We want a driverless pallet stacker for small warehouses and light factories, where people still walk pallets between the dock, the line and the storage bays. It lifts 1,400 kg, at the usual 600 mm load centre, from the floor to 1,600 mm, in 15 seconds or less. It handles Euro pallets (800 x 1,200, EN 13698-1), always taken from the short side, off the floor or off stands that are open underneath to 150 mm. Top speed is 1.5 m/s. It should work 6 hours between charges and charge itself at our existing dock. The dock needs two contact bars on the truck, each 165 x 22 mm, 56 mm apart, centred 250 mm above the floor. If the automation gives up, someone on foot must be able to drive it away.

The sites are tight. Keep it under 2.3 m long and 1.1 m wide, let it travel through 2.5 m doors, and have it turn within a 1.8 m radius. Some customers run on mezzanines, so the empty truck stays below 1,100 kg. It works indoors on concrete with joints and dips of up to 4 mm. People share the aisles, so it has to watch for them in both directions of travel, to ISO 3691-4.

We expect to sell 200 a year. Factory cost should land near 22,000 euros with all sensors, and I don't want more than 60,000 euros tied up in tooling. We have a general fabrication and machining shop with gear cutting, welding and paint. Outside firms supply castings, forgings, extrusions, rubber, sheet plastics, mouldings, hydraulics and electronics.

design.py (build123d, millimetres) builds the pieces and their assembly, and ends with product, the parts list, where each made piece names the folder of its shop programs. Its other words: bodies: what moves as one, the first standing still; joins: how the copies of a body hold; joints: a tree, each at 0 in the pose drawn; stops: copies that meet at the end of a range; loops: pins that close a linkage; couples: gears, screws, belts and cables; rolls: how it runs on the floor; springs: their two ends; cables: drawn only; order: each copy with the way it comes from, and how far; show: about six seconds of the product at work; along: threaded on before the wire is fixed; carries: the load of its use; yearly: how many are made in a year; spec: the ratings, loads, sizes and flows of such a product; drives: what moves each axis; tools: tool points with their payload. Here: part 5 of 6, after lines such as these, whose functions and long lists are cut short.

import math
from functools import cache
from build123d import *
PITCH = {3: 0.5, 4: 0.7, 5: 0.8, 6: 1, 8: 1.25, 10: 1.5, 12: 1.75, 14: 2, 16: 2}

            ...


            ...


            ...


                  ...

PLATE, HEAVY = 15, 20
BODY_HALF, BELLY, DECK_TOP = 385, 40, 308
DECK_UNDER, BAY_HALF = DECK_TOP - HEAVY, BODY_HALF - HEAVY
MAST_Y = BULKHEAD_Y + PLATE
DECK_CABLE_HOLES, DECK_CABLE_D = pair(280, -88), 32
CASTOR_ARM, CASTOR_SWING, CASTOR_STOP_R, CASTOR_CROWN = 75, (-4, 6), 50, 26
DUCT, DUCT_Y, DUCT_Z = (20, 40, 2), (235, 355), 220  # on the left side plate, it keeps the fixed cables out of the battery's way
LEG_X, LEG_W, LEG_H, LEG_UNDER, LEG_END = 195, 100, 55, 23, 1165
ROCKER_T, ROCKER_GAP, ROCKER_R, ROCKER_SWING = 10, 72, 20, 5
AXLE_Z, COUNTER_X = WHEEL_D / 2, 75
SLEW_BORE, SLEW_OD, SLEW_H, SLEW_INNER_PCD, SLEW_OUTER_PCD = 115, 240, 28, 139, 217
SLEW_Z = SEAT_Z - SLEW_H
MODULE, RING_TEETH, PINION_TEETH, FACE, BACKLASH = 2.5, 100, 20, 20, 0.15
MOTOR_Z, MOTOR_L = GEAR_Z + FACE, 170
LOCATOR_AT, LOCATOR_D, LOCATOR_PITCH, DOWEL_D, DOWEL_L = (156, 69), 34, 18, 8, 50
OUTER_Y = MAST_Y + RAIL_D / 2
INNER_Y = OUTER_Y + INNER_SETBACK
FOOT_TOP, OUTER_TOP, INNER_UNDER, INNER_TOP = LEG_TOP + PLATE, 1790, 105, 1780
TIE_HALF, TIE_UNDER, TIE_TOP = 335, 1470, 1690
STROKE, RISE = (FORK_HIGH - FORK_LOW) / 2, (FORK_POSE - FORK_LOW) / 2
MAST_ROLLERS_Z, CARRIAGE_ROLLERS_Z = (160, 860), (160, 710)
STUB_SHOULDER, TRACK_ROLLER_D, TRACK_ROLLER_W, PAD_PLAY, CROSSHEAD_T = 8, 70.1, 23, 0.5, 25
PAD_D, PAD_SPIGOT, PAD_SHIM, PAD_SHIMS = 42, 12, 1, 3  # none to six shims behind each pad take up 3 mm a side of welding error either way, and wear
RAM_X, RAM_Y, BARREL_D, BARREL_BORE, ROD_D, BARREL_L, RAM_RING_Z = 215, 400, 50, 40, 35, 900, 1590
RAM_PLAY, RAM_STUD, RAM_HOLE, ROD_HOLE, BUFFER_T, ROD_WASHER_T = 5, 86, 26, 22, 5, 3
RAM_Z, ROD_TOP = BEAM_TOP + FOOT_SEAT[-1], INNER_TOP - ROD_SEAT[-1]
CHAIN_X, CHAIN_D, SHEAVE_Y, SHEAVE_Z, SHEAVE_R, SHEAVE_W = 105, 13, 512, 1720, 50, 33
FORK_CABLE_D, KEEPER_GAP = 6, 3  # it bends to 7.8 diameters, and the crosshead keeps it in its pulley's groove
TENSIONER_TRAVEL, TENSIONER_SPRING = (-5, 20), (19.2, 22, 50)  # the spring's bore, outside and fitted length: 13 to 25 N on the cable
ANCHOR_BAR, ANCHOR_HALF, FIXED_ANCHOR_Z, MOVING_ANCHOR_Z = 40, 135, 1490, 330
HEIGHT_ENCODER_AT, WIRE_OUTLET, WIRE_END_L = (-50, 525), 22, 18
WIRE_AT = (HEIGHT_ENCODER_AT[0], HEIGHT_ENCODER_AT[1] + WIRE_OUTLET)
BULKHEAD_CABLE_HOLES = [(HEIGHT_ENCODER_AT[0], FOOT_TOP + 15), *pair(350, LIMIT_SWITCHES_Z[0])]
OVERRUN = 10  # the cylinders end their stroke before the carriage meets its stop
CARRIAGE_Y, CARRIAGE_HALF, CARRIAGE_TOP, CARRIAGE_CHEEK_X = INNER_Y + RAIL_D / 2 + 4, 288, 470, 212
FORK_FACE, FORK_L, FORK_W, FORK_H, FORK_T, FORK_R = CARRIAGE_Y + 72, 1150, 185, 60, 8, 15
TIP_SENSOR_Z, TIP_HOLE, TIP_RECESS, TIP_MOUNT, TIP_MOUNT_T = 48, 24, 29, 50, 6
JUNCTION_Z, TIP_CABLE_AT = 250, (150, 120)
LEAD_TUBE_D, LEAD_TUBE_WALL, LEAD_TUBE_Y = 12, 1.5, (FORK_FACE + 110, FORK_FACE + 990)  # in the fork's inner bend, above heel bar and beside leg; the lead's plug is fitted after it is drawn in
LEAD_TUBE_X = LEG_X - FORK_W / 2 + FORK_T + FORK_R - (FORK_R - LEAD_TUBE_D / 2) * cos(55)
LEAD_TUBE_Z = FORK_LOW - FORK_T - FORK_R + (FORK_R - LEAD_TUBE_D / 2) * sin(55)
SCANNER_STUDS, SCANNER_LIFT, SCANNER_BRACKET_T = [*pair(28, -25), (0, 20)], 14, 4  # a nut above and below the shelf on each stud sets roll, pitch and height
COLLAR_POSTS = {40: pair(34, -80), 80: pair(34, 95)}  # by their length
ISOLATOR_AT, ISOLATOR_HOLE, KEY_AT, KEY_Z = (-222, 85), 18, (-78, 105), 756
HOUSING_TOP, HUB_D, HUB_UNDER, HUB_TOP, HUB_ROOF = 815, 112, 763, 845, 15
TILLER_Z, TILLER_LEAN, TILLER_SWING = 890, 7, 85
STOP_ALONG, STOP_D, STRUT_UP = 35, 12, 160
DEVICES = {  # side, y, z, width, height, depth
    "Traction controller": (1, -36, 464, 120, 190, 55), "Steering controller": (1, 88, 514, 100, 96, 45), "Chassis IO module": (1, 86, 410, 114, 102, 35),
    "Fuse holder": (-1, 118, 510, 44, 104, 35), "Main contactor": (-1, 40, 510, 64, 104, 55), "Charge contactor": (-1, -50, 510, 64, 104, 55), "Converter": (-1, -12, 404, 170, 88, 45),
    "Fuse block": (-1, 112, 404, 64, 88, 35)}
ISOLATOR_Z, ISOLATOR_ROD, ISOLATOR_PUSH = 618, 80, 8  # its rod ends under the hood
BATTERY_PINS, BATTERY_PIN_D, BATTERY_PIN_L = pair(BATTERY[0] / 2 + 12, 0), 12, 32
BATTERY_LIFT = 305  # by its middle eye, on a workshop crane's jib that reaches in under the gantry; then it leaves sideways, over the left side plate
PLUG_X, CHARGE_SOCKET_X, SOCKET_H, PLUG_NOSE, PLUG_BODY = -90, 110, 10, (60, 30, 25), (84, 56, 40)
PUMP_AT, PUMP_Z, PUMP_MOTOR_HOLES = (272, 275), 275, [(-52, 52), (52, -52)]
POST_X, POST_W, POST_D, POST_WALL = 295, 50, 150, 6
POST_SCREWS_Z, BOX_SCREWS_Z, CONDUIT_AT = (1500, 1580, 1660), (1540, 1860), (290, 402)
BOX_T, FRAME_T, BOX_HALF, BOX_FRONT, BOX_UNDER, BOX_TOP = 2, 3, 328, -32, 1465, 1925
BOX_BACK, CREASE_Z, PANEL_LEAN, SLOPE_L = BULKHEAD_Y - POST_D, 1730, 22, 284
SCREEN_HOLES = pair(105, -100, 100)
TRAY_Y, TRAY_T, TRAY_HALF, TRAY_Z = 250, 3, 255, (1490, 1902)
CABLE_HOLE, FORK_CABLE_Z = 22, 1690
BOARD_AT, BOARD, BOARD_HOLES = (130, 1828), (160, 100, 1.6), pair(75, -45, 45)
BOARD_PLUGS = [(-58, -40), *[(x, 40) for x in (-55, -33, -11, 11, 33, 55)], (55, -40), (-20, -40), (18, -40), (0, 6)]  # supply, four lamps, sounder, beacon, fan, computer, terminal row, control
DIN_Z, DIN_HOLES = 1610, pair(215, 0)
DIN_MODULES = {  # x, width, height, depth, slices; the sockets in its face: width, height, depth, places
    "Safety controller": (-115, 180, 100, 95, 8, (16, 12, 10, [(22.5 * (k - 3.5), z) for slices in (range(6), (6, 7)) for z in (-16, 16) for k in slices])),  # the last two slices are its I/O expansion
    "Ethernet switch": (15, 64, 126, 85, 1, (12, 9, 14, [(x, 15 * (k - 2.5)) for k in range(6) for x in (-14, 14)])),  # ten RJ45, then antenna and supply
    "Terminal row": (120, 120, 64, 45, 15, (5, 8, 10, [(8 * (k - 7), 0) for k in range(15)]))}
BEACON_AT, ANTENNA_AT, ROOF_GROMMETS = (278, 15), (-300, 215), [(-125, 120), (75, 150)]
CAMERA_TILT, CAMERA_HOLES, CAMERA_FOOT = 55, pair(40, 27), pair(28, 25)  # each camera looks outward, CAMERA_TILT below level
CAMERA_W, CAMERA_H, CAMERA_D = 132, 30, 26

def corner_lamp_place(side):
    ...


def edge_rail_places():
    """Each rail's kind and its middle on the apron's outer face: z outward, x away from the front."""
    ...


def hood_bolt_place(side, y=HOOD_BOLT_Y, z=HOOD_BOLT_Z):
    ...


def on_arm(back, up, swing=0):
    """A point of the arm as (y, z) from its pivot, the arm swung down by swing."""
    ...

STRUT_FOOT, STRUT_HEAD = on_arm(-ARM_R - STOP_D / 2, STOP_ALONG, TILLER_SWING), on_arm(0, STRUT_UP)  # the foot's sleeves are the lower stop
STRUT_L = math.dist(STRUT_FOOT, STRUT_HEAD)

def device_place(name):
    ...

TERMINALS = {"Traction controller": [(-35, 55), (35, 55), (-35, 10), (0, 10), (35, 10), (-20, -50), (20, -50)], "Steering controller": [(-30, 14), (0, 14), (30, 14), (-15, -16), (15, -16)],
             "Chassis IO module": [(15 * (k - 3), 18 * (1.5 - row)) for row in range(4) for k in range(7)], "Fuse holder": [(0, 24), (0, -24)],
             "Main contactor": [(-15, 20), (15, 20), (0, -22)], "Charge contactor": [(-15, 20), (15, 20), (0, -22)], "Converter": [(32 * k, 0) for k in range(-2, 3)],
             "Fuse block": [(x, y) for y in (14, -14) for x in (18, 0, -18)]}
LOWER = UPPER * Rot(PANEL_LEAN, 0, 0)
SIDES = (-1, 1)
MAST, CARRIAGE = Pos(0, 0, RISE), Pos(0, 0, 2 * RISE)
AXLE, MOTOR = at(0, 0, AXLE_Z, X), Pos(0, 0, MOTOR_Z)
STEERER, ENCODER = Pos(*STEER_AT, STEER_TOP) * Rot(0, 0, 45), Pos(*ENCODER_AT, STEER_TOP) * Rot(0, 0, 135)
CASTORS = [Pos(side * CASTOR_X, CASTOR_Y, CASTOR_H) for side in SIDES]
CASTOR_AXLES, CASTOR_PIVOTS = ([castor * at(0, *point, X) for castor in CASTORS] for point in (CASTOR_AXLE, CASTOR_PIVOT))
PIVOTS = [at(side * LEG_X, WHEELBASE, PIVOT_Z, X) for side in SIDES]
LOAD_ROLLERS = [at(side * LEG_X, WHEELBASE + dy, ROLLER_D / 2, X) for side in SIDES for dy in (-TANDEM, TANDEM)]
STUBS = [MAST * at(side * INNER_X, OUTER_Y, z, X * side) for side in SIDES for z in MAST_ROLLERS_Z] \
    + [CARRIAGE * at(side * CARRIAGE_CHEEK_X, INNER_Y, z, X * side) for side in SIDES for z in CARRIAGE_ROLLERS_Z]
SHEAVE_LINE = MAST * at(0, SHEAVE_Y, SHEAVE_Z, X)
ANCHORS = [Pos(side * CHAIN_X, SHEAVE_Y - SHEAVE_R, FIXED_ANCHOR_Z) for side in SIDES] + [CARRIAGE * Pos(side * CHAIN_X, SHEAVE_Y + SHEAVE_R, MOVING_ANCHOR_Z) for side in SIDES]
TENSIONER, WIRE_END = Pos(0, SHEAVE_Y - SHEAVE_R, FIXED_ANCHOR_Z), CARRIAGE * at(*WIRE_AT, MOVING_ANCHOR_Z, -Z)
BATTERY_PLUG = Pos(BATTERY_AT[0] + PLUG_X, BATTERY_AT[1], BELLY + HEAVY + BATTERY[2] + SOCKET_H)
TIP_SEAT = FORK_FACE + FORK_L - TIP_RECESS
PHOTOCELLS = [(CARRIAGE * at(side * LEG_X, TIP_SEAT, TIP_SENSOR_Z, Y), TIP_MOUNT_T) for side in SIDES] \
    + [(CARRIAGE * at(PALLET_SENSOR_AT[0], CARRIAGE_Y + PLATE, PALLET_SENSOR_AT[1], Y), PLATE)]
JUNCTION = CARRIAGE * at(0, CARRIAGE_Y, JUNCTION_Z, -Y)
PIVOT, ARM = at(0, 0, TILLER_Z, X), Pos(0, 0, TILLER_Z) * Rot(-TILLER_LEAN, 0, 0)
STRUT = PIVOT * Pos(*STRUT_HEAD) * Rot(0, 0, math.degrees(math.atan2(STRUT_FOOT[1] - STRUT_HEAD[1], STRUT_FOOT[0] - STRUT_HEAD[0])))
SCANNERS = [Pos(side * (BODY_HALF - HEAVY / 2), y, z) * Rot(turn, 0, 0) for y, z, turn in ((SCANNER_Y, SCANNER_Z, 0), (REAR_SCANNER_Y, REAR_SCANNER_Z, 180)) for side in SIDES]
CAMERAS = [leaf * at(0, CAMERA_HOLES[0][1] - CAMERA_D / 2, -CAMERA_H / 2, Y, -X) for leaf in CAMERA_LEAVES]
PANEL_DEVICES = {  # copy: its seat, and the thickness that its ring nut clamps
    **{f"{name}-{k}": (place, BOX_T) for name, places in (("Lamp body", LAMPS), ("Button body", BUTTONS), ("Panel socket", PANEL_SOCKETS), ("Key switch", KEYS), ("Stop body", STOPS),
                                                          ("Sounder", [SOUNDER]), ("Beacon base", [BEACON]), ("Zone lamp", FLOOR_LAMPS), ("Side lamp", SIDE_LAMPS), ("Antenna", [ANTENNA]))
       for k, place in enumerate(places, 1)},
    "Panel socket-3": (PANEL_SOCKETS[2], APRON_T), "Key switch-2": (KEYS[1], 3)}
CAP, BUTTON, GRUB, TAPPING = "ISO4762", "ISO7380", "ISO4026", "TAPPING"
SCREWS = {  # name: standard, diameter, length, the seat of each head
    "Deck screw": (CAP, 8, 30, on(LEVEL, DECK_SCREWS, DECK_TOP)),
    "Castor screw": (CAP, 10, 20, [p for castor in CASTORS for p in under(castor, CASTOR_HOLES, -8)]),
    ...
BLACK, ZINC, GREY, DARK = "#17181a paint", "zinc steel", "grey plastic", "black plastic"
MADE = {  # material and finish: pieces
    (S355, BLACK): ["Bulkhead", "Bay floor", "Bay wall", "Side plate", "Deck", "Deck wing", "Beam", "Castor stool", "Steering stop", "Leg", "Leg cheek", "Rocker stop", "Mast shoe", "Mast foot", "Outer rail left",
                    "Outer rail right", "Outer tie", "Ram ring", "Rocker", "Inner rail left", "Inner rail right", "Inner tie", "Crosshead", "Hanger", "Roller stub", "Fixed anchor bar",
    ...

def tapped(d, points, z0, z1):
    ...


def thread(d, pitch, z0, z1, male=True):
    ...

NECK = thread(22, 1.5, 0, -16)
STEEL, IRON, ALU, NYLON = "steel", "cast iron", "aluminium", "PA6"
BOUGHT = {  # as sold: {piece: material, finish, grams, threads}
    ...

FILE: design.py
    **{f"hexagon standoff M4 x {length}, male and female": {name: (STEEL, ZINC, 0.3 * length, thread(4, 0.7, 0, -8) + thread(4, 0.7, length, length - 10, False))}
       for name, length in zip(("Front collar post", "Rear collar post"), COLLAR_POSTS)},
    "battery isolator switch 250 A, push off and pull on, with detent": {"Isolator": (NYLON, DARK, 410), "Isolator rod": (STEEL, ZINC, 40, thread(8, 1.25, ISOLATOR_ROD, ISOLATOR_ROD + 12))},
    "mushroom knob 46 mm on a stem, M8": {"Isolator knob": (NYLON, "#a81212 plastic", 30, thread(8, 1.25, 0, 14, False))},
    "hollow-shaft angle sensor, bore 25, two channels": {"Tiller sensor": (NYLON, DARK, 90),
                                                         "Tiller sensor hub": (ALU, "aluminium", 28, [{"male": False, "d": 3, "pitch": PITCH[3], "from": [0, -18, 4], "to": [0, -12.5, 4]}])},
    "gas spring with eyes 8/18, stroke 70, length 195, 250 N": {"Gas spring tube": (STEEL, BLACK, 95), "Gas spring rod": (STEEL, "chrome", 50)},
    "flanged compression limiter 6.2 x 8 x 3": {"Head sleeve": (STEEL, ZINC, 1)},
    "flanged compression limiter 6.2 x 9 x 3.5": {"Hood sleeve": (STEEL, ZINC, 2.5)},
    "tiller control module 24 V, CAN, with throttles, belly button, lift keys and display": {
        "Tiller module": (NYLON, "#26272a plastic", 380), "Belly button": (NYLON, "#d8202c plastic", 40), "Throttle": (NYLON, "#2f9a1e plastic", 40), "Tiller display": ("PC", "#ffa860 plastic", 5)},
    "safety laser scanner 275 degrees, PL d, switched protective fields to 3 m, 24 V 4 W": {"Safety scanner": (ALU, DARK, 670, tapped(5, SCANNER_STUDS, 0, 10))},
    "safety laser scanner 270 degrees, PL d, switched protective fields to 5 m, 24 V 6 W": {"Rear scanner": (ALU, DARK, 800, tapped(5, SCANNER_STUDS, 0, 10))},
    "rubber safety edge 22 x 30 with snap-in foot for a 25 mm C-rail, two-wire": {"Bumper": ("rubber EPDM", "black rubber", 1400)},
    "infrared docking transceiver 24 V": {"Dock sensor": ("PC", "#77797c plastic", 120, tapped(4, pair(40, 0), 0, -9))},
    "charging contact plate 100 A, two power and two signal poles": {"Contact block": (NYLON, DARK, 520), "Charging bar": ("copper", "nickel", 130), "Signal pad": ("copper", "nickel", 25)},
    "LED corner lamp 24 V 2 W, self-adhesive, left": {"Corner lamp left": ("PC", "white plastic", 12)},
    "LED corner lamp 24 V 2 W, self-adhesive, right": {"Corner lamp right": ("PC", "white plastic", 12)},
    "corrugated conduit 33 mm with push-in end fittings": {"Conduit": (NYLON, "#5a5856 plastic", 190)},
    "fanless navigation computer 24 V 40 W": {"Navigation computer": (ALU, BLACK, 1700)},
    "DIN rail 35 x 7.5 x 460": {"DIN rail": (STEEL, ZINC, 160)},
    "safety controller 24 V with I/O expansion and rail clip": {"Safety controller": (NYLON, "yellow plastic", 850)},
    "PoE Ethernet switch, 10 ports, with Wi-Fi client, 24 V 22 W, rail clip": {"Ethernet switch": (ALU, "#2a4a80 paint", 720)},
    "terminal blocks, 15 ways, with rail clip": {"Terminal row": (NYLON, GREY, 220)},
    "filter fan 24 V 2 W, 80 mm": {"Filter fan": ("ABS", "#55575a plastic", 170)},
    "touch screen 12 inch, 24 V 12 W": {"Screen": (ALU, DARK, 1700, tapped(4, SCREEN_HOLES, 0, -9)), "Screen glass": ("glass", "#cfe6ec plastic", 200)},
    "pilot lamp 22 mm, red LED 24 V": {"Lamp body": (NYLON, DARK, 22, NECK), "Lamp lens": ("PC", "#ff4a48 plastic", 4)},
    "push button 22 mm, 1 NO": {"Button body": (NYLON, DARK, 26, NECK), "Yellow button": ("PC", "#d8b860 plastic", 2), "Green button": ("PC", "#1f8a58 plastic", 2)},
    "service socket 22 mm with dust cap": {"Panel socket": (NYLON, DARK, 24, NECK)},
    "key switch 22 mm": {"Key switch": (NYLON, DARK, 40, NECK), "Switch key": (STEEL, "dark grey paint", 12)},
    "emergency stop button 22 mm, twist release, 2 NC, yellow collar": {"Stop body": (NYLON, "#e0b020 plastic", 45, NECK), "Stop head": (NYLON, "#c41818 plastic", 14)},
    "voice sounder 24 V 3 W, 22 mm neck": {"Sounder": ("ABS", "#303234 plastic", 110, NECK)},
    "amber LED beacon 24 V 3 W": {"Beacon base": ("ABS", "#c9b8b0 plastic", 90, NECK), "Beacon dome": ("PC", "#ffb84a plastic", 60)},
    "red zone LED lamp 24 V 3 W on a lockable ball joint, 22 mm neck": {"Zone lamp": (ALU, "#303234 plastic", 140, NECK)},
    "LED turn lamp 24 V 2 W, 22 mm neck": {"Side lamp": ("PC", "#b4b5b0 plastic", 90, NECK)},
    "Wi-Fi antenna, 22 mm neck": {"Antenna": ("ABS", DARK, 35, NECK)},
    "ring nut M22 x 1.5": {"Ring nut": (NYLON, GREY, 3, thread(22, 1.5, 0, 6, False))},
    **{f"rubber grommet for a 22 mm hole in a {wall} mm wall": {name: ("rubber EPDM", "black rubber", 3)}
       for name, wall in (("Grommet", BOX_T), ("Tray grommet", TRAY_T), ("Post grommet", BOX_T + POST_WALL), ("Plate grommet", PLATE))},
    "snap bush for a 32 mm hole in a 20 mm wall": {"Deck grommet": ("rubber EPDM", "black rubber", 6)},
    "spacer sleeve 5.3 x 14 x 33": {"Roof spacer": (ALU, "#6a2420 paint", 12)},
    "3D lidar, 16 lines, 24 V 10 W": {"Lidar": (ALU, BLACK, 760, tapped(6, [(0, 0)], 0, 12)), "Lidar window": ("PC", "#2f6cab plastic", 120)},
    "navigation laser scanner 360 degrees, 24 V 8 W": {"Top scanner": (ALU, "#26272a plastic", 480, tapped(4, pair(42, -42, 24), 0, 5))},
    "depth camera, power over Ethernet, 4 W": {
        "Depth camera": (ALU, "#303234 plastic", 130, [{"male": False, "d": 4, "pitch": PITCH[4], "from": [x, CAMERA_H / 2, CAMERA_D / 2], "to": [x, CAMERA_H / 2 - 8, CAMERA_D / 2]} for x, _ in CAMERA_HOLES])},
}
STANDARD = {"Roller bearing inner ring": "BEARING 6204", "Roller bearing outer ring": "BEARING 6204", "Stem bearing inner ring": "BEARING 6205", "Stem bearing outer ring": "BEARING 6205",
            "Strut washer": "ISO7089 M8", "Switch nut": "ISO4035 M8x1", "Steering dowel": f"ISO2338 {DOWEL_D}x{DOWEL_L}", "Battery pin": f"ISO2338 {BATTERY_PIN_D}x{BATTERY_PIN_L}",
            "Clinch nut": "CLINCH M5", "Panel clinch nut": "CLINCH M4", "Cable gland": "GLAND M12", "Scanner nut": "ISO4032 M5", "Standoff": "STANDOFF M3x10"}
BRIGHT_SCREWS = ("Panel screw", "Apron screw", "Cover clamp screw", "Arm cover screw", "Hood screw")
PIECES = {
    **{name: {"folder": name.lower().replace(" ", "_"), "material": material, "finish": finish} for (material, finish), names in MADE.items() for name in names},
    **{name: {"bought": unit, **dict(zip(("material", "finish", "grams", "threads"), words))} for unit, parts in BOUGHT.items() for name, words in parts.items()},
    **{name: {"bought": standard} for name, standard in STANDARD.items()},
    **{name: {"bought": f"{standard} {'' if standard == TAPPING else 'M'}{d}x{length}", **({"finish": ZINC} if name in BRIGHT_SCREWS else {})} for name, (standard, d, length, _) in SCREWS.items()},
}


# ---------------------------------------------------------------- bodies, joins and joints

LEFT, RIGHT, FRONT, BACK, ABOVE, BELOW = [-1, 0, 0], [1, 0, 0], [0, -1, 0], [0, 1, 0], [0, 0, 1], [0, 0, -1]
HANDS = ((1, "left", LEFT), (2, "right", RIGHT))


def of(name, *numbers):
    """Copies by number; of a screw, all if none is given."""
    return [f"{name}-{k}" for k in numbers or range(1, len(SCREWS[name][3]) + 1)]


def first(*names): return [f"{name}-1" for name in names]
def each(number, *names): return [f"{name}-{number}" for name in names]
def upto(name, count): return of(name, *range(1, count + 1))
def xyz(v): return [round(c, 4) for c in Vector(v)]
def spot(place, *point): return xyz((place * Pos(*point)).position) if point else xyz(place.position)
def facing(place): return xyz(place.z_axis.direction)


GEARBOX = first("Gear case", "Input pinion", "Countershaft", "Countershaft bearings", "Wheel side taper bearing", "Far side taper bearing", "Wheel shaft seal", "Wheel shaft")
TRACTION_MOTOR = first("Traction motor housing", "Traction motor stator", "Traction motor rotor", "Brake disc", "Brake magnet", "Traction encoder") + upto("Traction motor bearing", 2)
TILLER_MODULE = first("Tiller module", "Belly button", "Tiller display") + upto("Throttle", 2)
EDGE_RAIL_COPIES = first("Front edge rail") + upto("Corner edge rail", 2) + upto("Side edge rail", 2)
PIN_CLIPS = {"Tiller pin": ("Tiller circlip", 0), "Tiller stop pin": ("Stop circlip", 0), "Strut foot pin": ("Strut circlip", 0), "Strut head pin": ("Strut circlip", 2)}
BODIES = {
    "frame": first("Bay floor"),
    "steering": first("Slewing inner ring", "Ring gear", "Gear case", "Countershaft bearings", "Wheel side taper bearing", "Far side taper bearing", "Wheel shaft seal", "Traction motor housing",
                      "Traction motor stator", "Brake magnet", "Traction encoder") + upto("Traction motor bearing", 2) + of("Ring gear screw") + of("Steering cam") + of("Motor screw"),
    "drive wheel": first("Wheel shaft", "Drive wheel centre", "Drive tyre") + of("Wheel screw"),
    "countershaft": first("Countershaft"),
    "traction rotor": first("Traction motor rotor", "Input pinion", "Brake disc"),
    "steering pinion": first("Steering output", "Pinion key", "Steering pinion", "Pinion washer", "Pinion screw"),
    "steering rotor": first("Steering rotor", "Sun pinion"),
    "encoder pinion": first("Steering encoder shaft", "Encoder pinion", "Pinion set screw"),
    **{f"{hand} castor": each(k, "Castor fork", "Castor spring") for k, hand, _ in HANDS},
    **{f"{hand} castor arm": each(k, "Castor arm") for k, hand, _ in HANDS},
    **{f"{hand} castor wheel": each(k, "Castor wheel") for k, hand, _ in HANDS},
    **{f"{hand} rocker": [copy for name in ("Rocker", "Rocker bush", "Rocker shim", "Roller axle", "Roller sleeve") for copy in of(name, 2 * k - 1, 2 * k)]
       + [copy for name in ("Roller bearing inner ring", "Roller spacer", "Axle spring pin") for copy in of(name, *range(4 * k - 3, 4 * k + 1))] for k, hand, _ in HANDS},
    **{f"load roller {k}": each(k, "Load roller hub", "Load roller tread") + of("Roller bearing outer ring", 2 * k - 1, 2 * k) for k in range(1, 5)},
    "inner mast": first("Inner rail left", "Inner rail right", "Inner tie", "Crosshead", "Sheave axle") + upto("Hanger", 4) + upto("Shaft circlip", 2) + upto("Pulley spacer", 2) + upto("Cylinder rod", 2)
    + [copy for k in range(1, 5) for copy in each(k, "Roller stub", "Mast roller inner ring", "Thrust pad")] + of("Carriage stop") + of("Rod screw")
    + upto("Sheave bearing inner ring", 2) + upto("Sheave shim", 6) + upto("Pad shim", 4 * PAD_SHIMS)
    + [copy for name in ("Rod ball seat", "Rod ball washer", "Rod sleeve", "Rod buffer", "Rod washer") for copy in upto(name, 2)],
    **{f"{hand} sheave": each(k, "Sheave", "Sheave bearing outer ring") for k, hand, _ in HANDS},
    "cable pulley": first("Cable pulley"),
    "cable tensioner": first("Cable tensioner", "Tensioner circlip", "Cable gland"),
    "carriage": first("Carriage plate", "Moving anchor bar", "Junction box") + upto("Carriage cheek", 2) + upto("Heel bar", 4) + upto("Fork", 2) + upto("Photocell", 3) + upto("Photocell nut", 3)
    + [copy for k in range(5, 9) for copy in each(k, "Roller stub", "Mast roller inner ring", "Thrust pad")] + of("Chain anchor", 3, 4) + of("Anchor nut", *range(7, 13)) + of("Junction box screw")
    + of("Plate grommet", 4, 5) + ["Cable gland-2", "Wire end-1"] + upto("Tip sensor plate", 2) + upto("Lead tube", 2) + upto("Pad shim", 8 * PAD_SHIMS)[4 * PAD_SHIMS:],
    **{f"mast roller {k}": each(k, "Mast roller") for k in range(1, 9)},
    "tiller hub": first("Tiller stem", "Stem sleeve", "Tiller sensor hub", "Sensor set screw", "Tiller hub", "Swivel lug", "Tiller switch", "Tiller pin", "Tiller stop pin", "Strut foot pin") + upto("Stem bearing inner ring", 2) + upto("Yoke cheek", 2)
    + upto("Strut foot sleeve", 2) + ["Shaft circlip-3", "Switch nut-5"] + of("Hub screw")
    + [copy for name in ("Tiller circlip", "Stop circlip", "Strut circlip", "Strut washer") for copy in upto(name, 2)],
    "tiller arm": first("Arm back", "Arm cover", "Strut head pin", "Head front", "Head back") + upto("Arm cheek", 2) + upto("Grip core", 2) + upto("Arm bush", 2) + upto("Strut head sleeve", 2) + upto("Head sleeve", 2) + TILLER_MODULE
    + of("Strut circlip", 3, 4) + of("Arm cover screw") + of("Head screw") + of("Shell screw") + of("Module screw"),
    "isolator": first("Isolator rod", "Isolator knob"),
    "gas spring tube": first("Gas spring tube"),
    "gas spring rod": first("Gas spring rod"),
}


def joined(kind, copy, others):
    return [[other, copy, kind] for other in others]


JOINS = [
    *joined("weld", "Bulkhead-1", first("Bay floor", "Beam", "Mast foot", "Outer rail left", "Outer rail right") + upto("Side plate", 2) + upto("Leg", 2) + upto("Scanner lug", 2)),
    *[join for side in upto("Side plate", 2) for join in joined("weld", side, first("Bay floor", "Bay wall", "Beam"))],
    *[[f"{a}-{k}", f"{b}-{k}", "weld"] for a, b in (("Castor stool", "Side plate"), ("Deck wing", "Side plate"), ("Deck wing", "Castor stool")) for k in (1, 2)],
    *[[f"{a}-{k}", f"{b}-{k}", "weld"] for a, b in (("Cover lug", "Side plate"), ("Lead tube", "Fork"), ("Grip core", "Arm cheek")) for k in (1, 2)],
    ["Bay duct-1", "Side plate-1", "weld"],
    *joined("weld", "Bay wall-1", first("Bay floor") + upto("Castor stool", 2)),
    *joined("weld", "Deck-1", first("Recess plate") + upto("Steering stop", 2)),
    *[join for k in (1, 2) for join in joined("weld", f"Leg-{k}", first("Mast foot") + of("Leg cheek", 2 * k - 1, 2 * k))],
    *[join for k in (1, 2) for n in (2 * k - 1, 2 * k) for join in joined("weld", f"Rocker stop-{n}", [f"Leg-{k}", f"Leg cheek-{n}"])],
    *[join for k in (1, 2) for join in joined("weld", f"Mast shoe-{k}", first("Bulkhead", "Mast foot") + each(k, "Leg"))],
    *[join for rail_copy in first("Outer rail left", "Outer rail right") for join in joined("weld", rail_copy, first("Mast foot", "Beam", "Outer tie"))],
    *joined("weld", "Outer tie-1", upto("Ram ring", 2)),
    *[join for k, hand, _ in HANDS for join in joined("weld", f"Inner rail {hand}-1", first("Inner tie", "Crosshead") + of("Roller stub", 2 * k - 1, 2 * k))],
    *joined("weld", "Crosshead-1", upto("Hanger", 4)),
    *joined("weld", "Carriage plate-1", first("Moving anchor bar") + upto("Carriage cheek", 2) + upto("Heel bar", 4) + upto("Fork", 2)),
    *[join for k in (1, 2) for join in joined("weld", f"Carriage cheek-{k}", of("Roller stub", 2 * k + 3, 2 * k + 4)) + joined("weld", f"Fork-{k}", of("Heel bar", 2 * k - 1, 2 * k) + each(k, "Tip sensor plate"))],
    ["Bridge leg-1", "Tiller bridge-1", "weld"],
    *joined("weld", "Tiller hub-1", upto("Yoke cheek", 2) + first("Swivel lug")),
    *joined("weld", "Arm back-1", upto("Arm cheek", 2)),
    *joined("weld", "Bumper carrier-1", upto("Apron tab", 4) + first("Front beam") + upto("Side beam", 2)),
    *[join for k in (1, 2) for join in joined("weld", f"Gantry post-{k}", each(k, "Post foot", "Post cap"))],
    *joined("weld", "Box shell-1", first("Gear tray", "Box side left", "Box side right", "Box frame", "Front sill") + upto("Side sill", 2)),
    *joined("weld", "Box frame-1", first("Box side left", "Box side right")),
    *[join for k in range(1, 5) for join in joined("press", f"Roller axle-{k}", of("Axle spring pin", 2 * k - 1, 2 * k))
      + joined("press", f"Rocker-{k}", each(k, "Rocker bush")) + joined("press", f"Load roller hub-{k}", of("Roller bearing outer ring", 2 * k - 1, 2 * k))],
    *[join for k in range(1, 9) for join in joined("press", f"Roller stub-{k}", each(k, "Mast roller inner ring", "Thrust pad"))],
    *[[f"{a}-{k}", f"{b}-{k}", "press"] for a, b in (("Sheave bearing outer ring", "Sheave"), ("Arm bush", "Arm cheek")) for k in (1, 2)],
    *joined("press", "Deck-1", upto("Steering dowel", 2)),
    *joined("press", "Bay floor-1", upto("Battery pin", 2)),
    ["Pinion key-1", "Steering output-1", "press"],
    ["Input pinion-1", "Traction motor rotor-1", "press"],  # the reducer's input hub, driven by the shaft's flat
    *joined("press", "Tiller housing-1", upto("Stem bearing outer ring", 2)),
    *[join for pin, (clip, before) in PIN_CLIPS.items() for join in joined("snap", f"{pin}-1", of(clip, before + 1, before + 2))],
    *[join for sheet, nuts in (("Box shell", upto("Clinch nut", 6)), ("Gear tray", of("Clinch nut", *range(7, 13)) + upto("Standoff", 4)), ("Recess plate", of("Clinch nut", *range(13, 17))),
                               ("Box side right", upto("Panel clinch nut", 4)), ("Box frame", of("Panel clinch nut", *range(5, 15)))) for join in joined("press", f"{sheet}-1", nuts)],
    *[join for wall, grommets in (("Box shell", upto("Grommet", 3) + upto("Post grommet", 2)), ("Gear tray", first("Tray grommet")), ("Deck", upto("Deck grommet", 2)),
                                  ("Bulkhead", upto("Plate grommet", 3)), ("Carriage plate", of("Plate grommet", 4, 5))) for join in joined("snap", f"{wall}-1", grommets)],
    *[join for k in (1, 2) for join in joined("press", f"Pivot spring pin-{k}", [f"Rocker pin-{k}", f"Leg cheek-{2 * k - 1}"])],
    *[join for k in (1, 2) for n in (1, 2) for join in joined("press", f"Rocker-{2 * k - 2 + n}", of("Axle spring pin", 4 * k - 4 + n, 4 * k - 2 + n))],
    *joined("snap", "Sheave axle-1", upto("Shaft circlip", 2)),
    ["Shaft circlip-3", "Tiller stem-1", "snap"],
    ["Tensioner circlip-1", "Cable tensioner-1", "snap"],
    ["Battery plug-1", "Battery-1", "snap"],
    *joined("clamp", "DIN rail-1", first("Safety controller", "Ethernet switch", "Terminal row")),
    *[["Bumper-1", edge_rail, "snap"] for edge_rail in EDGE_RAIL_COPIES[:3]],  # its two ends slide lengthwise into the side rails
    *joined("glue", "Skirt-1", first("Corner lamp left", "Corner lamp right")),
    *joined("glue", "Contact block-1", upto("Charging bar", 2) + upto("Signal pad", 2)),
    ["Oil tank-1", "Pump block-1", "snap"],
    ["Tank clamp-1", "Oil tank-1", "clamp"],
    ["Sun pinion-1", "Steering rotor-1", "press"],
]


def hinge(name, on_body, place, moves=None, **words):
    return {"name": name, "type": "hinge", "on": on_body, "moves": moves or name, "at": spot(place), "axis": facing(place), **words}


LIFT = [-RISE, STROKE - RISE]

STRUT_SHUT = math.dist(STRUT_FOOT, on_arm(0, STRUT_UP, TILLER_SWING))
JOINTS = [
    hinge("steering", "frame", Pos(0, 0, SLEW_Z + SLEW_H / 2), range=[-90, 90]),
    hinge("traction", "steering", AXLE, "drive wheel"),
    hinge("countershaft", "steering", Pos(COUNTER_X, 0, 208)),
    hinge("traction rotor", "steering", MOTOR),
    hinge("steering pinion", "frame", STEERER),
    hinge("steering rotor", "frame", STEERER * Pos(0, 0, 150)),
    hinge("encoder pinion", "frame", ENCODER),
    *[hinge(f"{hand} castor", "frame", CASTORS[k - 1] * Pos(0, 0, -12)) for k, hand, _ in HANDS],
    *[hinge(f"{hand} castor arm", f"{hand} castor", CASTOR_PIVOTS[k - 1], range=list(CASTOR_SWING), holds_by="load") for k, hand, _ in HANDS],  # its spring presses the wheel on the floor
    *[hinge(f"{hand} castor wheel", f"{hand} castor arm", CASTOR_AXLES[k - 1]) for k, hand, _ in HANDS],
    *[hinge(f"{hand} rocker", "frame", PIVOTS[k - 1], range=[-ROCKER_SWING, ROCKER_SWING], holds_by="load") for k, hand, _ in HANDS],  # the floor's unevenness swings it
    *[hinge(f"load roller {k}", "left rocker" if k < 3 else "right rocker", place) for k, place in enumerate(LOAD_ROLLERS, 1)],
    {"name": "lift", "type": "slide", "on": "frame", "moves": "inner mast", "at": [0, OUTER_Y, RISE + sum(MAST_ROLLERS_Z) / 2], "axis": ABOVE, "range": LIFT},
    {"name": "forks", "type": "slide", "on": "inner mast", "moves": "carriage", "at": [0, INNER_Y, 2 * RISE + sum(CARRIAGE_ROLLERS_Z) / 2], "axis": ABOVE, "range": [LIFT[0], LIFT[1] + OVERRUN]},
    *[hinge(f"{hand} sheave", "inner mast", SHEAVE_LINE * Pos(0, 0, way[0] * CHAIN_X)) for k, hand, way in HANDS],
    hinge("cable pulley", "inner mast", SHEAVE_LINE),
    {"name": "cable tensioner", "type": "slide", "on": "frame", "moves": "cable tensioner", "at": spot(TENSIONER, 0, 0, ANCHOR_BAR / 2), "axis": ABOVE, "range": list(TENSIONER_TRAVEL),
     "holds_by": "load"},  # the fork cable draws it up against its spring as the chains stretch
    *[hinge(f"mast roller {k}", "inner mast" if k < 5 else "carriage", stub * Pos(0, 0, STUB_SHOULDER + TRACK_ROLLER_W / 2)) for k, stub in enumerate(STUBS, 1)],
    hinge("tiller swivel", "frame", Pos(0, 0, HOUSING_TOP), "tiller hub", range=[-90, 90], holds_by="hand"),
    hinge("tiller pitch", "tiller hub", PIVOT, "tiller arm", range=[0, TILLER_SWING], holds_by="hand"),  # let go, the gas spring raises it to its stop
    {"name": "isolator", "type": "slide", "on": "frame", "moves": "isolator", "at": [*ISOLATOR_AT, ISOLATOR_Z + 35], "axis": ABOVE, "range": [-ISOLATOR_PUSH, 0], "holds_by": first("Isolator rod", "Isolator")},
    hinge("gas spring eye", "tiller arm", STRUT, "gas spring tube"),
    {"name": "gas spring", "type": "slide", "on": "gas spring tube", "moves": "gas spring rod", "at": spot(STRUT, STRUT_L - 100, 0, 0), "axis": xyz(STRUT.x_axis.direction), "range": [round(STRUT_SHUT - STRUT_L, 2), 0]},
]
END_STOPS = [
    *[{"joint": "lift", "at": end, "between": first("Cylinder rod", "Cylinder barrel")} for end in LIFT],
    *[{"joint": "cable tensioner", "at": end, "between": first(name, "Fixed anchor bar")} for end, name in zip(TENSIONER_TRAVEL, ("Tensioner circlip", "Cable tensioner"))],
    {"joint": "forks", "at": LIFT[0], "between": first("Carriage plate", "Leg")},
    {"joint": "forks", "at": LIFT[1] + OVERRUN, "between": ["Mast roller-6", "Carriage stop-1"]},
    *[{"joint": f"{hand} rocker", "at": end, "between": each(2 * k, "Rocker", "Rocker stop")} for k, hand, _ in HANDS for end in (-ROCKER_SWING, ROCKER_SWING)],
    *[{"joint": f"{hand} castor arm", "at": end, "between": each(k, "Castor arm", "Castor fork")} for k, hand, _ in HANDS for end in CASTOR_SWING],
    *[{"joint": "tiller swivel", "at": 90 * way[0], "between": ["Swivel lug-1", f"Swivel stop-{k}"]} for k, _, way in HANDS],
    *[{"joint": "isolator", "at": end, "between": first("Isolator rod", "Isolator")} for end in (-ISOLATOR_PUSH, 0)],
    {"joint": "tiller pitch", "at": 0, "between": first("Arm cheek", "Tiller stop pin")},
    {"joint": "tiller pitch", "at": TILLER_SWING, "between": first("Arm cheek", "Strut foot sleeve")},
]
COUPLES = [
    {"follows": "countershaft", "drive": "traction", "ratio": 50 / 7, "between": first("Countershaft", "Wheel shaft"), "unit": True},
    {"follows": "traction rotor", "drive": "countershaft", "ratio": -3.5, "between": first("Input pinion", "Countershaft"), "unit": True},
    *[{"follows": name.lower(), "drive": "steering", "ratio": -RING_TEETH / PINION_TEETH, "between": first(name, "Ring gear")} for name in ("Steering pinion", "Encoder pinion")],
    {"follows": "steering rotor", "drive": "steering pinion", "ratio": 40, "between": first("Sun pinion", "Steering output"), "unit": True},
    {"follows": "forks", "drive": "lift", "ratio": 1, "cable": True},  # two leaf chains, set by their anchor nuts; the sheaves turn with them
]


# ---------------------------------------------------------------- order of assembly

def put(copies, way=None, travel=60):
    return {"put": copies, "from": way, "travel": travel} if way else {"put": copies}


def group(name, steps, way, travel):
    return [{"group": name, "steps": steps}, put([f"@{name}"], way, travel)]


def drive_in(name, *numbers, travel=None):
    """Screws, each from where its head lies."""
    _, _, length, seats = SCREWS[name]
    ways = {}
    for k in numbers or range(1, len(seats) + 1):
        ways.setdefault(tuple(facing(seats[k - 1])), []).append(f"{name}-{k}")
    return [put(copies, list(way), travel or length + 5) for way, copies in ways.items()]


def panel_devices(*units):
    """Each unit through its hole, then its ring nut from behind."""
    steps = []
    for unit in units:
        way = facing(PANEL_DEVICES[unit[0]][0])
        steps += [put(unit, way, 70), put([f"Ring nut-{list(PANEL_DEVICES).index(unit[0]) + 1}"], xyz(-Vector(way)), 45)]
    return steps


def load_roller(k):
    return group(f"load roller {k}", [
        put(each(k, "Load roller hub", "Load roller tread")),
        put(each(2 * k - 1, "Roller bearing inner ring", "Roller bearing outer ring"), LEFT, 20), put(each(k, "Roller sleeve"), RIGHT),
        put(each(2 * k, "Roller bearing inner ring", "Roller bearing outer ring"), RIGHT, 20),
        put(each(k, "Roller axle"), RIGHT, 100),
        *[put(each(2 * k - 2 + n, "Roller spacer"), way, 20) for n, _, way in HANDS]], RIGHT, 20)


def rocker(k, hand):
    """Bushed plates, two rollers and four spring pins; then it goes between the leg's cheeks."""
    plate = lambda n, way: [put(each(n, "Rocker")), put(each(n, "Rocker bush"), way, 15)]
    return group(f"{hand} rocker", [
        *plate(2 * k - 1, LEFT), *load_roller(2 * k - 1), *load_roller(2 * k), *group(f"{hand} rocker plate", plate(2 * k, RIGHT), RIGHT, 20),
        put(of("Axle spring pin", *range(4 * k - 3, 4 * k + 1)), BELOW, 40)], BACK, 220)


def sheave(k, hand):
    return group(f"{hand} sheave", [put(each(k, "Sheave")), put(each(k, "Sheave bearing inner ring", "Sheave bearing outer ring"), RIGHT, 40),
                                    *[put(each(2 * k - 2 + n, "Sheave shim"), way, 10) for n, _, way in HANDS]], BACK, 130)


def track_rollers(left, right):
    return [step for numbers, way in ((left, LEFT), (right, RIGHT)) for step in (
        put(of("Roller stub", *numbers), way, 20), *[put(each(k, "Mast roller inner ring", "Mast roller"), way, 40) for k in numbers],
        *[put(of("Pad shim", *[PAD_SHIMS * (k - 1) + n for k in numbers]), way, 10) for n in range(1, PAD_SHIMS + 1)], put(of("Thrust pad", *numbers), way, 15))]


def clip_on(pin):
    clip, before = PIN_CLIPS[pin]
    return [put(each(before + k, clip), way, 10) for k, _, way in HANDS]


def hood_sleeves(before):
    return [put(each(before + k, "Hood sleeve"), facing(hood_bolt_place(way[0])), 10) for k, _, way in HANDS]


def chain_anchors(*numbers):
    return [step for k in numbers for step in (
        *group(f"chain anchor {k}", [put(each(k, "Chain anchor")), put(each(3 * k - 2, "Anchor nut"), BELOW, 80)], ABOVE, 70),
        put(each(3 * k - 1, "Anchor nut"), BELOW, 30), put(each(3 * k, "Anchor nut"), BELOW, 30))]


TO_ARM = facing(ARM)
ARM_FRONT, ARM_REAR = xyz(-ARM.y_axis.direction), xyz(ARM.y_axis.direction)
ORDER = [
    # Welded chassis and outer mast
    put(first("Bay floor")), put(first("Bulkhead"), BACK), put(first("Bay wall"), FRONT), *[put(each(k, "Side plate"), way) for k, _, way in HANDS],
    put(first("Bay duct"), RIGHT, 30), put(upto("Castor stool", 2), FRONT, 260), put(upto("Deck wing", 2), ABOVE), put(first("Beam"), ABOVE),
    put(upto("Leg", 2), BACK), put(of("Leg cheek", 1, 3), LEFT, 30), put(of("Leg cheek", 2, 4), RIGHT, 30), put(upto("Rocker stop", 4), ABOVE, 60),
    put(upto("Mast shoe", 2), BELOW), put(first("Mast foot"), ABOVE),
    put(first("Outer rail left", "Outer rail right"), BACK, 120), put(first("Outer tie"), FRONT), put(upto("Ram ring", 2), FRONT), put(upto("Cover lug", 2), FRONT),
    put(upto("Scanner lug", 2), BACK), put(upto("Plate grommet", 3), FRONT, 20), put(upto("Battery pin", 2), ABOVE, 25),
    *group("deck", [
        put(first("Deck")), put(upto("Steering stop", 2), BELOW), *group("recess plate", [put(first("Recess plate")), put(of("Clinch nut", *range(13, 17)), BACK, 10)], FRONT, 60),
        put(upto("Deck grommet", 2), ABOVE, 25), put(upto("Steering dowel", 2), ABOVE, 25)], ABOVE, 170), *drive_in("Deck screw"),
    # Load rollers and castors
    *[step for k, hand, _ in HANDS for step in (
        *rocker(k, hand), put(of("Rocker shim", 2 * k - 1, 2 * k), ABOVE, 45), put(each(k, "Rocker pin"), LEFT, 140), put(each(k, "Pivot spring pin"), ABOVE, 50),
        put(each(k, "Castor shim"), BELOW, 180), put(each(k, "Castor plate", "Castor fork", "Castor arm", "Castor spring", "Castor wheel"), BELOW, 180))],
    *drive_in("Castor screw"),
    # Drive and steering
    put(first("Slewing outer ring", "Slewing inner ring"), BELOW, 270), *drive_in("Slewing ring screw"), put(first("Ring gear"), ABOVE),
    *group("drive unit", [put(GEARBOX), put(first("Drive wheel centre", "Drive tyre"), LEFT), *drive_in("Wheel screw")], BELOW, 300),
    *drive_in("Ring gear screw"), *drive_in("Steering cam"), put(TRACTION_MOTOR, ABOVE, 100), *drive_in("Motor screw"), put(first("Steering plate spacer") + upto("Locating post", 2), ABOVE, 45),
    *group("steering drive", [
        put(first("Steering plate")), put(first("Steering gearbox", "Steering output", "Sun pinion"), ABOVE), *drive_in("Gearbox screw"),
        put(first("Steering motor", "Steering rotor"), ABOVE), *drive_in("Servo screw"),
        put(first("Pinion key"), xyz(STEERER.x_axis.direction), 10), put(first("Steering pinion"), BELOW, 30), put(first("Pinion washer"), BELOW, 10), *drive_in("Pinion screw"),
        put(first("Steering encoder", "Steering encoder shaft"), ABOVE), *drive_in("Encoder screw"),
        put(first("Encoder pinion"), BELOW, 30), *drive_in("Pinion set screw"), put(upto("Limit switch", 2), ABOVE, 20), put(upto("Switch nut", 2), ABOVE, 30)], ABOVE, 280),
    *drive_in("Steering plate screw"),
    # Cylinders, inner mast, carriage
    put(of("Limit switch", 3, 4), LEFT, 30), put(of("Switch nut", 3, 4), LEFT, 20), put(first("Height encoder"), BACK, 100), *drive_in("Height encoder screw"),
    *[step for k in (1, 2) for step in (put(each(k, "Foot ball seat", "Foot ball washer"), ABOVE, 20), put(each(k, "Cylinder barrel", "Cylinder rod"), ABOVE, 970))],
    *[{"put": upto(name, 2), "path": [[0, 0, -30], [0, -100, 0]]} for name in ("Foot buffer", "Cylinder nut")], *[put(each(k, "Rod ball seat", "Rod ball washer"), ABOVE, 20) for k in (1, 2)],
    *group("inner mast", [
        put(first("Inner tie")), *[put(first(f"Inner rail {hand}"), way) for _, hand, way in HANDS], put(first("Crosshead"), ABOVE), put(upto("Hanger", 4), BACK, 100),
        *track_rollers((1, 2), (3, 4)), *drive_in("Carriage stop"),
        *[step for k, hand, _ in HANDS for step in sheave(k, hand)],
        put(first("Cable pulley"), BACK, 130), put(upto("Pulley spacer", 2), BACK, 100), put(first("Sheave axle"), RIGHT, 420),
        *[put([copy], way, 10) for k, _, way in HANDS for copy in (f"Sheave shim-{4 + k}", f"Shaft circlip-{k}")],
        *group("carriage", [
            put(first("Carriage plate")), put(upto("Carriage cheek", 2), FRONT), put(first("Moving anchor bar"), FRONT), put(upto("Heel bar", 4), BACK),
            *[step for k, hand, _ in HANDS for step in group(f"{hand} fork", [put(each(k, "Fork")), put(each(k, "Lead tube"), BELOW)], BACK, 500)], put(upto("Tip sensor plate", 2), BELOW),
            *track_rollers((5, 6), (7, 8)), put(upto("Photocell", 3), BACK, 90), put(upto("Photocell nut", 3), FRONT, 55),
            put(of("Plate grommet", 4, 5), FRONT, 20), put(first("Junction box"), FRONT), *drive_in("Junction box screw"), *chain_anchors(3, 4), put(["Cable gland-2"], ABOVE, 15), put(first("Wire end"), BELOW, 15)], BELOW, 850)], ABOVE, 1700),
    *[put(upto(name, 2), ABOVE, 45) for name in ("Rod sleeve", "Rod buffer", "Rod washer")], *drive_in("Rod screw"), put(first("Fixed anchor bar"), BACK, 130), *drive_in("Anchor bar screw"), *chain_anchors(1, 2),
    *group("cable tensioner", [put(first("Cable tensioner")), put(first("Tensioner spring"), ABOVE, 120)], BELOW, 70), put(first("Tensioner circlip"), ABOVE, 20), put(first("Cable gland"), ABOVE, 15),
    # Hydraulics, tiller post and power electrics
    *group("power unit", [put(first("Pump block")), put(first("Pump motor"), ABOVE), *drive_in("Pump motor screw"),
                          *group("tank", [put(first("Oil tank")), put(first("Tank clamp"), ABOVE, 20)], BELOW, 170)], ABOVE, 700), *drive_in("Pump screw"),
    *group("tiller post", [
        put(first("Tiller bridge")), put(first("Bridge leg"), RIGHT),
        *group("tiller bearing", [
            put(first("Tiller housing")), *drive_in("Swivel stop"), put(each(1, "Stem bearing inner ring", "Stem bearing outer ring"), BELOW, 20),
            put(first("Stem sleeve"), ABOVE, 160), put(each(2, "Stem bearing inner ring", "Stem bearing outer ring"), ABOVE, 20),
            put(first("Tiller stem"), ABOVE, 200), put(["Shaft circlip-3"], BELOW, 40)], ABOVE, 50),
        *drive_in("Housing screw"), put(first("Tiller sensor", "Tiller sensor hub"), BELOW, 40), *drive_in("Tiller sensor screw"), *drive_in("Sensor set screw")], ABOVE, 320),
    *drive_in("Bridge screw"), put(first("Contactor plate"), LEFT), put(first("Controller plate"), RIGHT), *drive_in("Mounting plate screw"),
    *[put(first(*[name for name in DEVICES if DEVICES[name][0] == way[0]]), way) for _, _, way in HANDS], *drive_in("Device screw"),
    put(first("Isolator", "Isolator rod"), LEFT), *drive_in("Isolator screw"), put(first("Drip tray"), LEFT), *drive_in("Drip tray screw"),
    # Scanners, apron, skirt and collar
    put(upto("Scanner bracket", 2), FRONT), put(of("Scanner bracket", 3, 4), BACK), *drive_in("Scanner bracket screw"),
    *[step for before, name, foot, way in ((0, "Safety scanner", BELOW, ABOVE), (2, "Rear scanner", ABOVE, BELOW)) for n, hand, _ in HANDS for k in [before + n] for step in group(f"{hand} {name.lower()}", [
        put(each(n, name)), *drive_in("Scanner screw", *range(3 * k - 2, 3 * k + 1)), put(of("Scanner nut", *range(3 * k - 2, 3 * k + 1)), foot, 20)], way, 30)],
    put(of("Scanner nut", *range(13, 19)), BELOW, 15), put(of("Scanner nut", *range(19, 25)), ABOVE, 15),  # the scan planes are levelled before the apron goes on
    *group("bumper carrier", [put(first("Bumper carrier")), put(upto("Apron tab", 4), ABOVE, 20), put(first("Front beam") + upto("Side beam", 2), ABOVE, 40)], BELOW, 170), *drive_in("Carrier screw"),
    *group("apron", [put(first("Apron")), put(first("Dock sensor"), BACK, 20), *drive_in("Dock sensor screw"), *panel_devices(["Panel socket-3"])], FRONT, 700),
    *drive_in("Apron screw"), *[put([copy], facing(place), 15) for copy, (_, place) in zip(EDGE_RAIL_COPIES, edge_rail_places())], *drive_in("Edge rail screw", travel=20), put(first("Bumper"), FRONT, 700),
    put(first("Contact block") + upto("Charging bar", 2) + upto("Signal pad", 2), FRONT, 100), *drive_in("Contact block screw"),
    put(first("Skirt"), FRONT, 700), *drive_in("Skirt screw"), *[put(first(f"Corner lamp {hand}"), xyz(corner_lamp_place(way[0]).z_dir), 20) for _, hand, way in HANDS],
    put(upto("Hood stay", 2), ABOVE), *drive_in("Stay screw"), put(upto("Front collar post", 2) + upto("Rear collar post", 2), ABOVE, 15),
    *group("collar", [put(first("Collar")), *panel_devices(each(2, "Key switch", "Switch key"))], ABOVE, 170), *drive_in("Collar screw"),
    # Tiller
    *group("tiller hub", [put(first("Tiller hub")), put(upto("Yoke cheek", 2), ABOVE, 20), put(first("Swivel lug"), BELOW, 80),
                          put(first("Tiller switch"), LEFT, 20), put(["Switch nut-5"], LEFT, 20)], ABOVE, 90), *drive_in("Hub screw"),
    *group("tiller arm", [
        put(first("Arm back")), *[step for k, _, way in HANDS for step in (put(each(k, "Arm cheek"), way, 20), put(each(k, "Grip core"), way, 20), put(each(k, "Arm bush"), way, 15))],
        put(first("Gas spring tube", "Gas spring rod"), ARM_FRONT), put(upto("Strut head sleeve", 2), ARM_FRONT, 40), put(first("Strut head pin"), RIGHT, 100), *clip_on("Strut head pin"),
        put(first("Arm cover"), ARM_FRONT, 20), *drive_in("Arm cover screw"),
        put(first("Head back"), ARM_REAR), put(upto("Head sleeve", 2), ARM_REAR, 25), *drive_in("Head screw"), put(TILLER_MODULE, ARM_FRONT), put(first("Head front"), ARM_FRONT), *drive_in("Shell screw"), *drive_in("Module screw")], TO_ARM, 100),
    put(first("Tiller pin", "Tiller stop pin"), RIGHT, 120), *clip_on("Tiller pin"), *clip_on("Tiller stop pin"), *[put(each(k, "Strut foot sleeve"), way) for k, _, way in HANDS],
    put(first("Strut foot pin"), RIGHT, 120), *[put(each(k, "Strut washer"), way, 10) for k, _, way in HANDS], *clip_on("Strut foot pin"),
    # Gantry and control box
    put(upto("Conduit", 2), ABOVE, 20),
    *[step for k, hand, _ in HANDS for step in group(f"{hand} post", [put(each(k, "Gantry post")), put(each(k, "Post foot"), BELOW, 20), put(each(k, "Post cap"), ABOVE, 20)], ABOVE, 480)],
    *drive_in("Post screw", travel=POST_D + 20),
    *group("control box", [
        put(first("Box shell")), put(upto("Clinch nut", 6), BELOW, 10), *group("gear tray", [put(first("Gear tray")), put(upto("Standoff", 4) + of("Clinch nut", *range(7, 13)), BACK, 15)], FRONT, 320),
        put(first("Box side left"), LEFT, 20), *group("fan side", [put(first("Box side right")), put(upto("Panel clinch nut", 4), LEFT, 10)], RIGHT, 20),
        *group("box frame", [put(first("Box frame")), put(of("Panel clinch nut", *range(5, 11)), BACK, 10), put(of("Panel clinch nut", *range(11, 15)), xyz(-LOWER.z_axis.direction), 10)], FRONT, 130),
        put(first("Front sill"), BELOW, 10), put(upto("Side sill", 2), BELOW, 30)], FRONT, 100),
    put(first("Antenna"), ABOVE, 20), {"put": [f"Ring nut-{len(PANEL_DEVICES)}"], "path": [[0, 0, -40], [30, -100, 0], [0, -220, 0]]},
    *drive_in("Box screw"), put(first("Tray grommet") + upto("Post grommet", 2), FRONT, 15), put(["Grommet-3"], BACK, 10),
    put(first("Distribution board"), FRONT, 300), *drive_in("Board screw"), put(first("Navigation computer", "DIN rail"), FRONT, 300), *drive_in("Tray screw"),
    put(first("Safety controller", "Ethernet switch", "Terminal row"), FRONT, 300), put(first("Filter fan"), RIGHT, 40), *drive_in("Fan screw"),
    *panel_devices(*[each(k, "Stop body", "Stop head") for k in (3, 4)], first("Beacon base", "Beacon dome"), *[each(k, name) for name in ("Zone lamp", "Side lamp") for k in (1, 2)]), put(upto("Grommet", 2), ABOVE, 10),
    *group("upper panel", [put(first("Upper panel")), *panel_devices(first("Sounder"), *[each(k, "Lamp body", "Lamp lens") for k in (1, 2, 3)])], FRONT, 60),
    *group("lower panel", [
        put(first("Lower panel")), put(first("Screen", "Screen glass"), xyz(-LOWER.z_axis.direction), 20), *drive_in("Screen screw"),
        *panel_devices(each(4, "Lamp body", "Lamp lens"), *[each(k, "Button body", "Yellow button") for k in (1, 2)], ["Button body-3", "Green button-1"], *[each(k, "Panel socket") for k in (1, 2)],
                       first("Key switch", "Switch key"), *[each(k, "Stop body", "Stop head") for k in (1, 2)])], facing(LOWER), 60),
    *drive_in("Panel screw"),
    # Roof sensors
    put(upto("Roof spacer", 6), ABOVE, 20),
    *group("lidar tower", [
        put(first("Lidar bracket")), put(first("Top scanner"), ABOVE, 20), *drive_in("Top scanner screw"),
        *group("lidar", [put(first("Lidar pedestal")), put(first("Lidar", "Lidar window"), ABOVE, 20), *drive_in("Lidar screw", travel=90)], FRONT, 140), *drive_in("Pedestal screw")], ABOVE, 30),
    *[step for k in (1, 2, 3) for step in group(f"camera {k}", [
        put(each(k, "Camera bracket")), put(each(k, "Depth camera"), facing(CAMERAS[k - 1]), 40), *drive_in("Camera screw", 2 * k - 1, 2 * k)], ABOVE, 60)],
    *drive_in("Roof screw"), put(upto("Roof lug", 2), ABOVE, 20), *drive_in("Camera bracket screw"),
    # Battery and covers go on last, and come off first for service
    {"put": first("Battery"), "path": [[0, 0, BATTERY_LIFT], [-700, 0, 0]]}, put(first("Battery stay"), LEFT, 80), *drive_in("Battery screw"), put(first("Battery plug"), ABOVE, 40),
    put(first("Battery cover"), ABOVE, 460), *hood_sleeves(2), *drive_in("Cover screw"), {"put": first("Cover clamp"), "path": [[0, -10, 0], [0, 0, 60]]}, *drive_in("Cover clamp screw"),
    put(first("Hood"), FRONT, 500), *hood_sleeves(0), *drive_in("Hood screw"), put(first("Isolator knob"), ABOVE, 50),
]


# ---------------------------------------------------------------- chains, hoses and cables

def run(d, finish, *corners, body="frame"):
    """A cable along straight legs, bent to four diameters at each corner. A body's name among the corners carries those after it."""
    points = []
    for corner in corners:
        if isinstance(corner, str):
            body = corner
        else:
            points.append((body, Vector(*corner)))
    legs = [b - a for (_, a), (_, b) in zip(points, points[1:])]
    through = [[points[0][0], xyz(points[0][1]), xyz(legs[0].normalized())]]
    for k, (carrier, corner) in enumerate(points[1:-1]):
        into, out = legs[k], legs[k + 1]
        reach = min(4 * d * tan(into.get_angle(out) / 2), into.length * (0.49 if k else 0.95), out.length * (0.49 if k < len(legs) - 2 else 0.95))
        through += [[carrier, xyz(corner + way.normalized() * step), xyz(way.normalized())] for way, step in ((into, -reach), (out, reach))][:1 + (reach > 0.5)]
    return {"d": d, "finish": finish, "through": through + [[points[-1][0], xyz(points[-1][1]), xyz(legs[-1].normalized())]]}


def stud(device, k, lane):
    """From a device's terminal straight out to a lane, which lies that far from the middle."""
    side, depth = DEVICES[device][0], DEVICES[device][-1]
    x, y, z = spot(device_place(device), *TERMINALS[device][k], depth + 10)
    return [(x, y, z), (side * lane, y, z)]


def into(device, k, lane): return stud(device, k, lane)[::-1]
def io(k): return into("Chassis IO module", k, 275 + 2 * k)
def behind(place, *depths): return [spot(place, 0, 0, -depth) for depth in depths]


def wrap(x):
    """Half a turn over the inner mast's pulleys."""
    return [["inner mast", xyz((x, SHEAVE_Y - SHEAVE_R * cos(a), RISE + SHEAVE_Z + SHEAVE_R * sin(a))), xyz((0, sin(a), cos(a)))] for a in range(0, 181, 45)]


def up_deck(side, dx, dy):
    x, y = DECK_CABLE_HOLES[side > 0]
    return [(x + dx, y + dy, DECK_UNDER - 45), (x + dx, y + dy, DECK_TOP + 50)]


def through_duct(dz, end):
    """Down between deck and battery, and back along the left side plate as far as end."""
    x = DUCT[0] / 2 - BAY_HALF
    return [(-328, 186, 364 + 3 * dz), (-328, 186, DECK_TOP - 8), (x, 186, DUCT_Z + dz), (x, end, DUCT_Z + dz)]


def up_conduit(side):
    """On the left it passes the battery in the bay's duct."""
    x, y = CONDUIT_AT
    bay = [(348, 190, 560), (348, y - 20, 560), (x, y, 630)] if side > 0 else [*through_duct(10, y), (-x, y, 430)]
    return [*bay, (side * x, y, POST_SCREWS_Z[1]), (side * POST_X, BOX_BACK + 40, POST_SCREWS_Z[1]), (side * POST_X, 210, POST_SCREWS_Z[1])]


def from_rear_scanner(side):
    """Forward through the bulkhead's grommet; then on the left through the bay's duct, on the right up and past the pump motor."""
    scanner, (x, z) = SCANNERS[2 + (side > 0)], BULKHEAD_CABLE_HOLES[1 + (side > 0)]
    bay = [(x, y, 540) for y in (400, 190)] if side > 0 else [*through_duct(0, 390)[::-1], (300, 192, 364)]
    return [spot(scanner, 0, 40, 24), spot(scanner, 0, 70, 24), (x, MAST_Y + 14, z), (x, 400, z), *bay]


def battery(x, lane):
    """From the battery's plug forward to a lane in front of the battery, where the leads lie when it is pulled."""
    start = spot(BATTERY_PLUG, x, -PLUG_BODY[1] / 2, PLUG_BODY[2] / 2)
    return [start, (start[0], lane, start[2])]


def din_socket(name, k, lane=125):
    x, _, _, depth, _, (_, _, deep, sockets) = DIN_MODULES[name]
    return socket(x + sockets[k][0], DIN_Z + sockets[k][1], depth - deep, lane)


def pump(*point): return spot(Pos(*PUMP_AT, PUMP_Z), *point)
def socket(x, z, front, lane=125): return [(x, lane, z), (x, TRAY_Y - front, z)]
def terminal(k): return din_socket("Terminal row", k, 150)
def safety(k): return din_socket("Safety controller", k)
def network(k): return din_socket("Ethernet switch", k)
def board(k, plug=0): return socket(BOARD_AT[0] + BOARD_PLUGS[k][0], BOARD_AT[1] + BOARD_PLUGS[k][1], 7 + BOARD[2] + plug, 175)
def roof(k, dx, dy, top): return [(ROOF_GROMMETS[k][0] + dx, ROOF_GROMMETS[k][1] + dy, z) for z in (top, BOX_TOP - 50)]


def over_motor(k, x, d, finish, *rest):
    """Up from the terminal box and in to the steering axis; the bow beyond it gives the slack for full lock."""
    return run(d, finish, (x, -93, MOTOR_Z + 160), (x, -93, 588), (x, -10, 588), "frame", (x - 70, 70, 592), (x, 172 - 12 * k, 596), (215, 172 - 12 * k, 604), *rest, body="steering")


RED, BLUE, WIRE, SIGNAL, ETHERNET = "red rubber", "blue rubber", "black rubber", "grey rubber", "#2f9a3e plastic"
CHAIN_PIN = ANCHOR_BAR + 49
CHAINS = [{"d": CHAIN_D, "finish": "blackened steel", "through": [["frame", spot(fixed, 0, 0, CHAIN_PIN), ABOVE], *wrap(side * CHAIN_X), ["carriage", spot(moving, 0, 0, CHAIN_PIN), BELOW]]}
          for side, fixed, moving in zip(SIDES, ANCHORS, ANCHORS[2:])]
# Continuous-flex cable, 5 x 0.34 mm2, for bends of 7.5 diameters; its loop under the outer tie lets the tensioner move
FORK_CABLE = run(FORK_CABLE_D, WIRE, *safety(11)[::-1], (0, 125, FORK_CABLE_Z), (0, 350, FORK_CABLE_Z), (0, 385, TIE_UNDER - 70), (0, SHEAVE_Y - SHEAVE_R, TIE_UNDER - 70), (0, SHEAVE_Y - SHEAVE_R, 1630))
FORK_CABLE["through"] += [*wrap(0), *[["carriage", xyz((0, SHEAVE_Y + SHEAVE_R, 2 * RISE + z)), BELOW] for z in (MOVING_ANCHOR_Z + ANCHOR_BAR + 40, JUNCTION_Z + 30)]]

MAST_LINES = [
    *CHAINS, FORK_CABLE,
    *[run(12, WIRE, pump(side * 30, 80, 0), (PUMP_AT[0] + side * 30, RAM_Y, PUMP_Z), *via, (side * RAM_X, RAM_Y, RAM_Z - RAM_STUD))  # pressure hoses, DN 6
      for side, via in ((-1, [(-RAM_X, RAM_Y, PUMP_Z)]), (1, [(PUMP_AT[0] + 30, RAM_Y, 400), (RAM_X, RAM_Y, 540)]))],
    run(1, "stainless steel", (*WIRE_AT, FOOT_TOP + 80), "carriage", spot(WIRE_END, 0, 0, WIRE_END_L)),
    *[run(4, SIGNAL, *[spot(CARRIAGE, side * x, y, z) for x, y, z in (
        (20, CARRIAGE_Y - 12, JUNCTION_Z - 30), (20, CARRIAGE_Y - 12, 195), (110, CARRIAGE_Y - 12, 190), (TIP_CABLE_AT[0], CARRIAGE_Y - 26, TIP_CABLE_AT[1]), (TIP_CABLE_AT[0] - 4, CARRIAGE_Y + 30, TIP_CABLE_AT[1]),
        (139, CARRIAGE_Y + 28, 77), (139, FORK_FACE + 50, 77),  # down by the tongue's snipe
        (LEAD_TUBE_X, LEAD_TUBE_Y[0] - 20, LEAD_TUBE_Z), (LEAD_TUBE_X, LEAD_TUBE_Y[1] + 14, LEAD_TUBE_Z), (LEG_X, TIP_SEAT - 72, TIP_SENSOR_Z), (LEG_X, TIP_SEAT - 52, TIP_SENSOR_Z))],
        body="carriage") for side in SIDES],
    run(4, SIGNAL, spot(JUNCTION, 18, 0, 32), spot(JUNCTION, 18, 0, 66), *behind(PHOTOCELLS[2][0], 81, 52), body="carriage"),
]
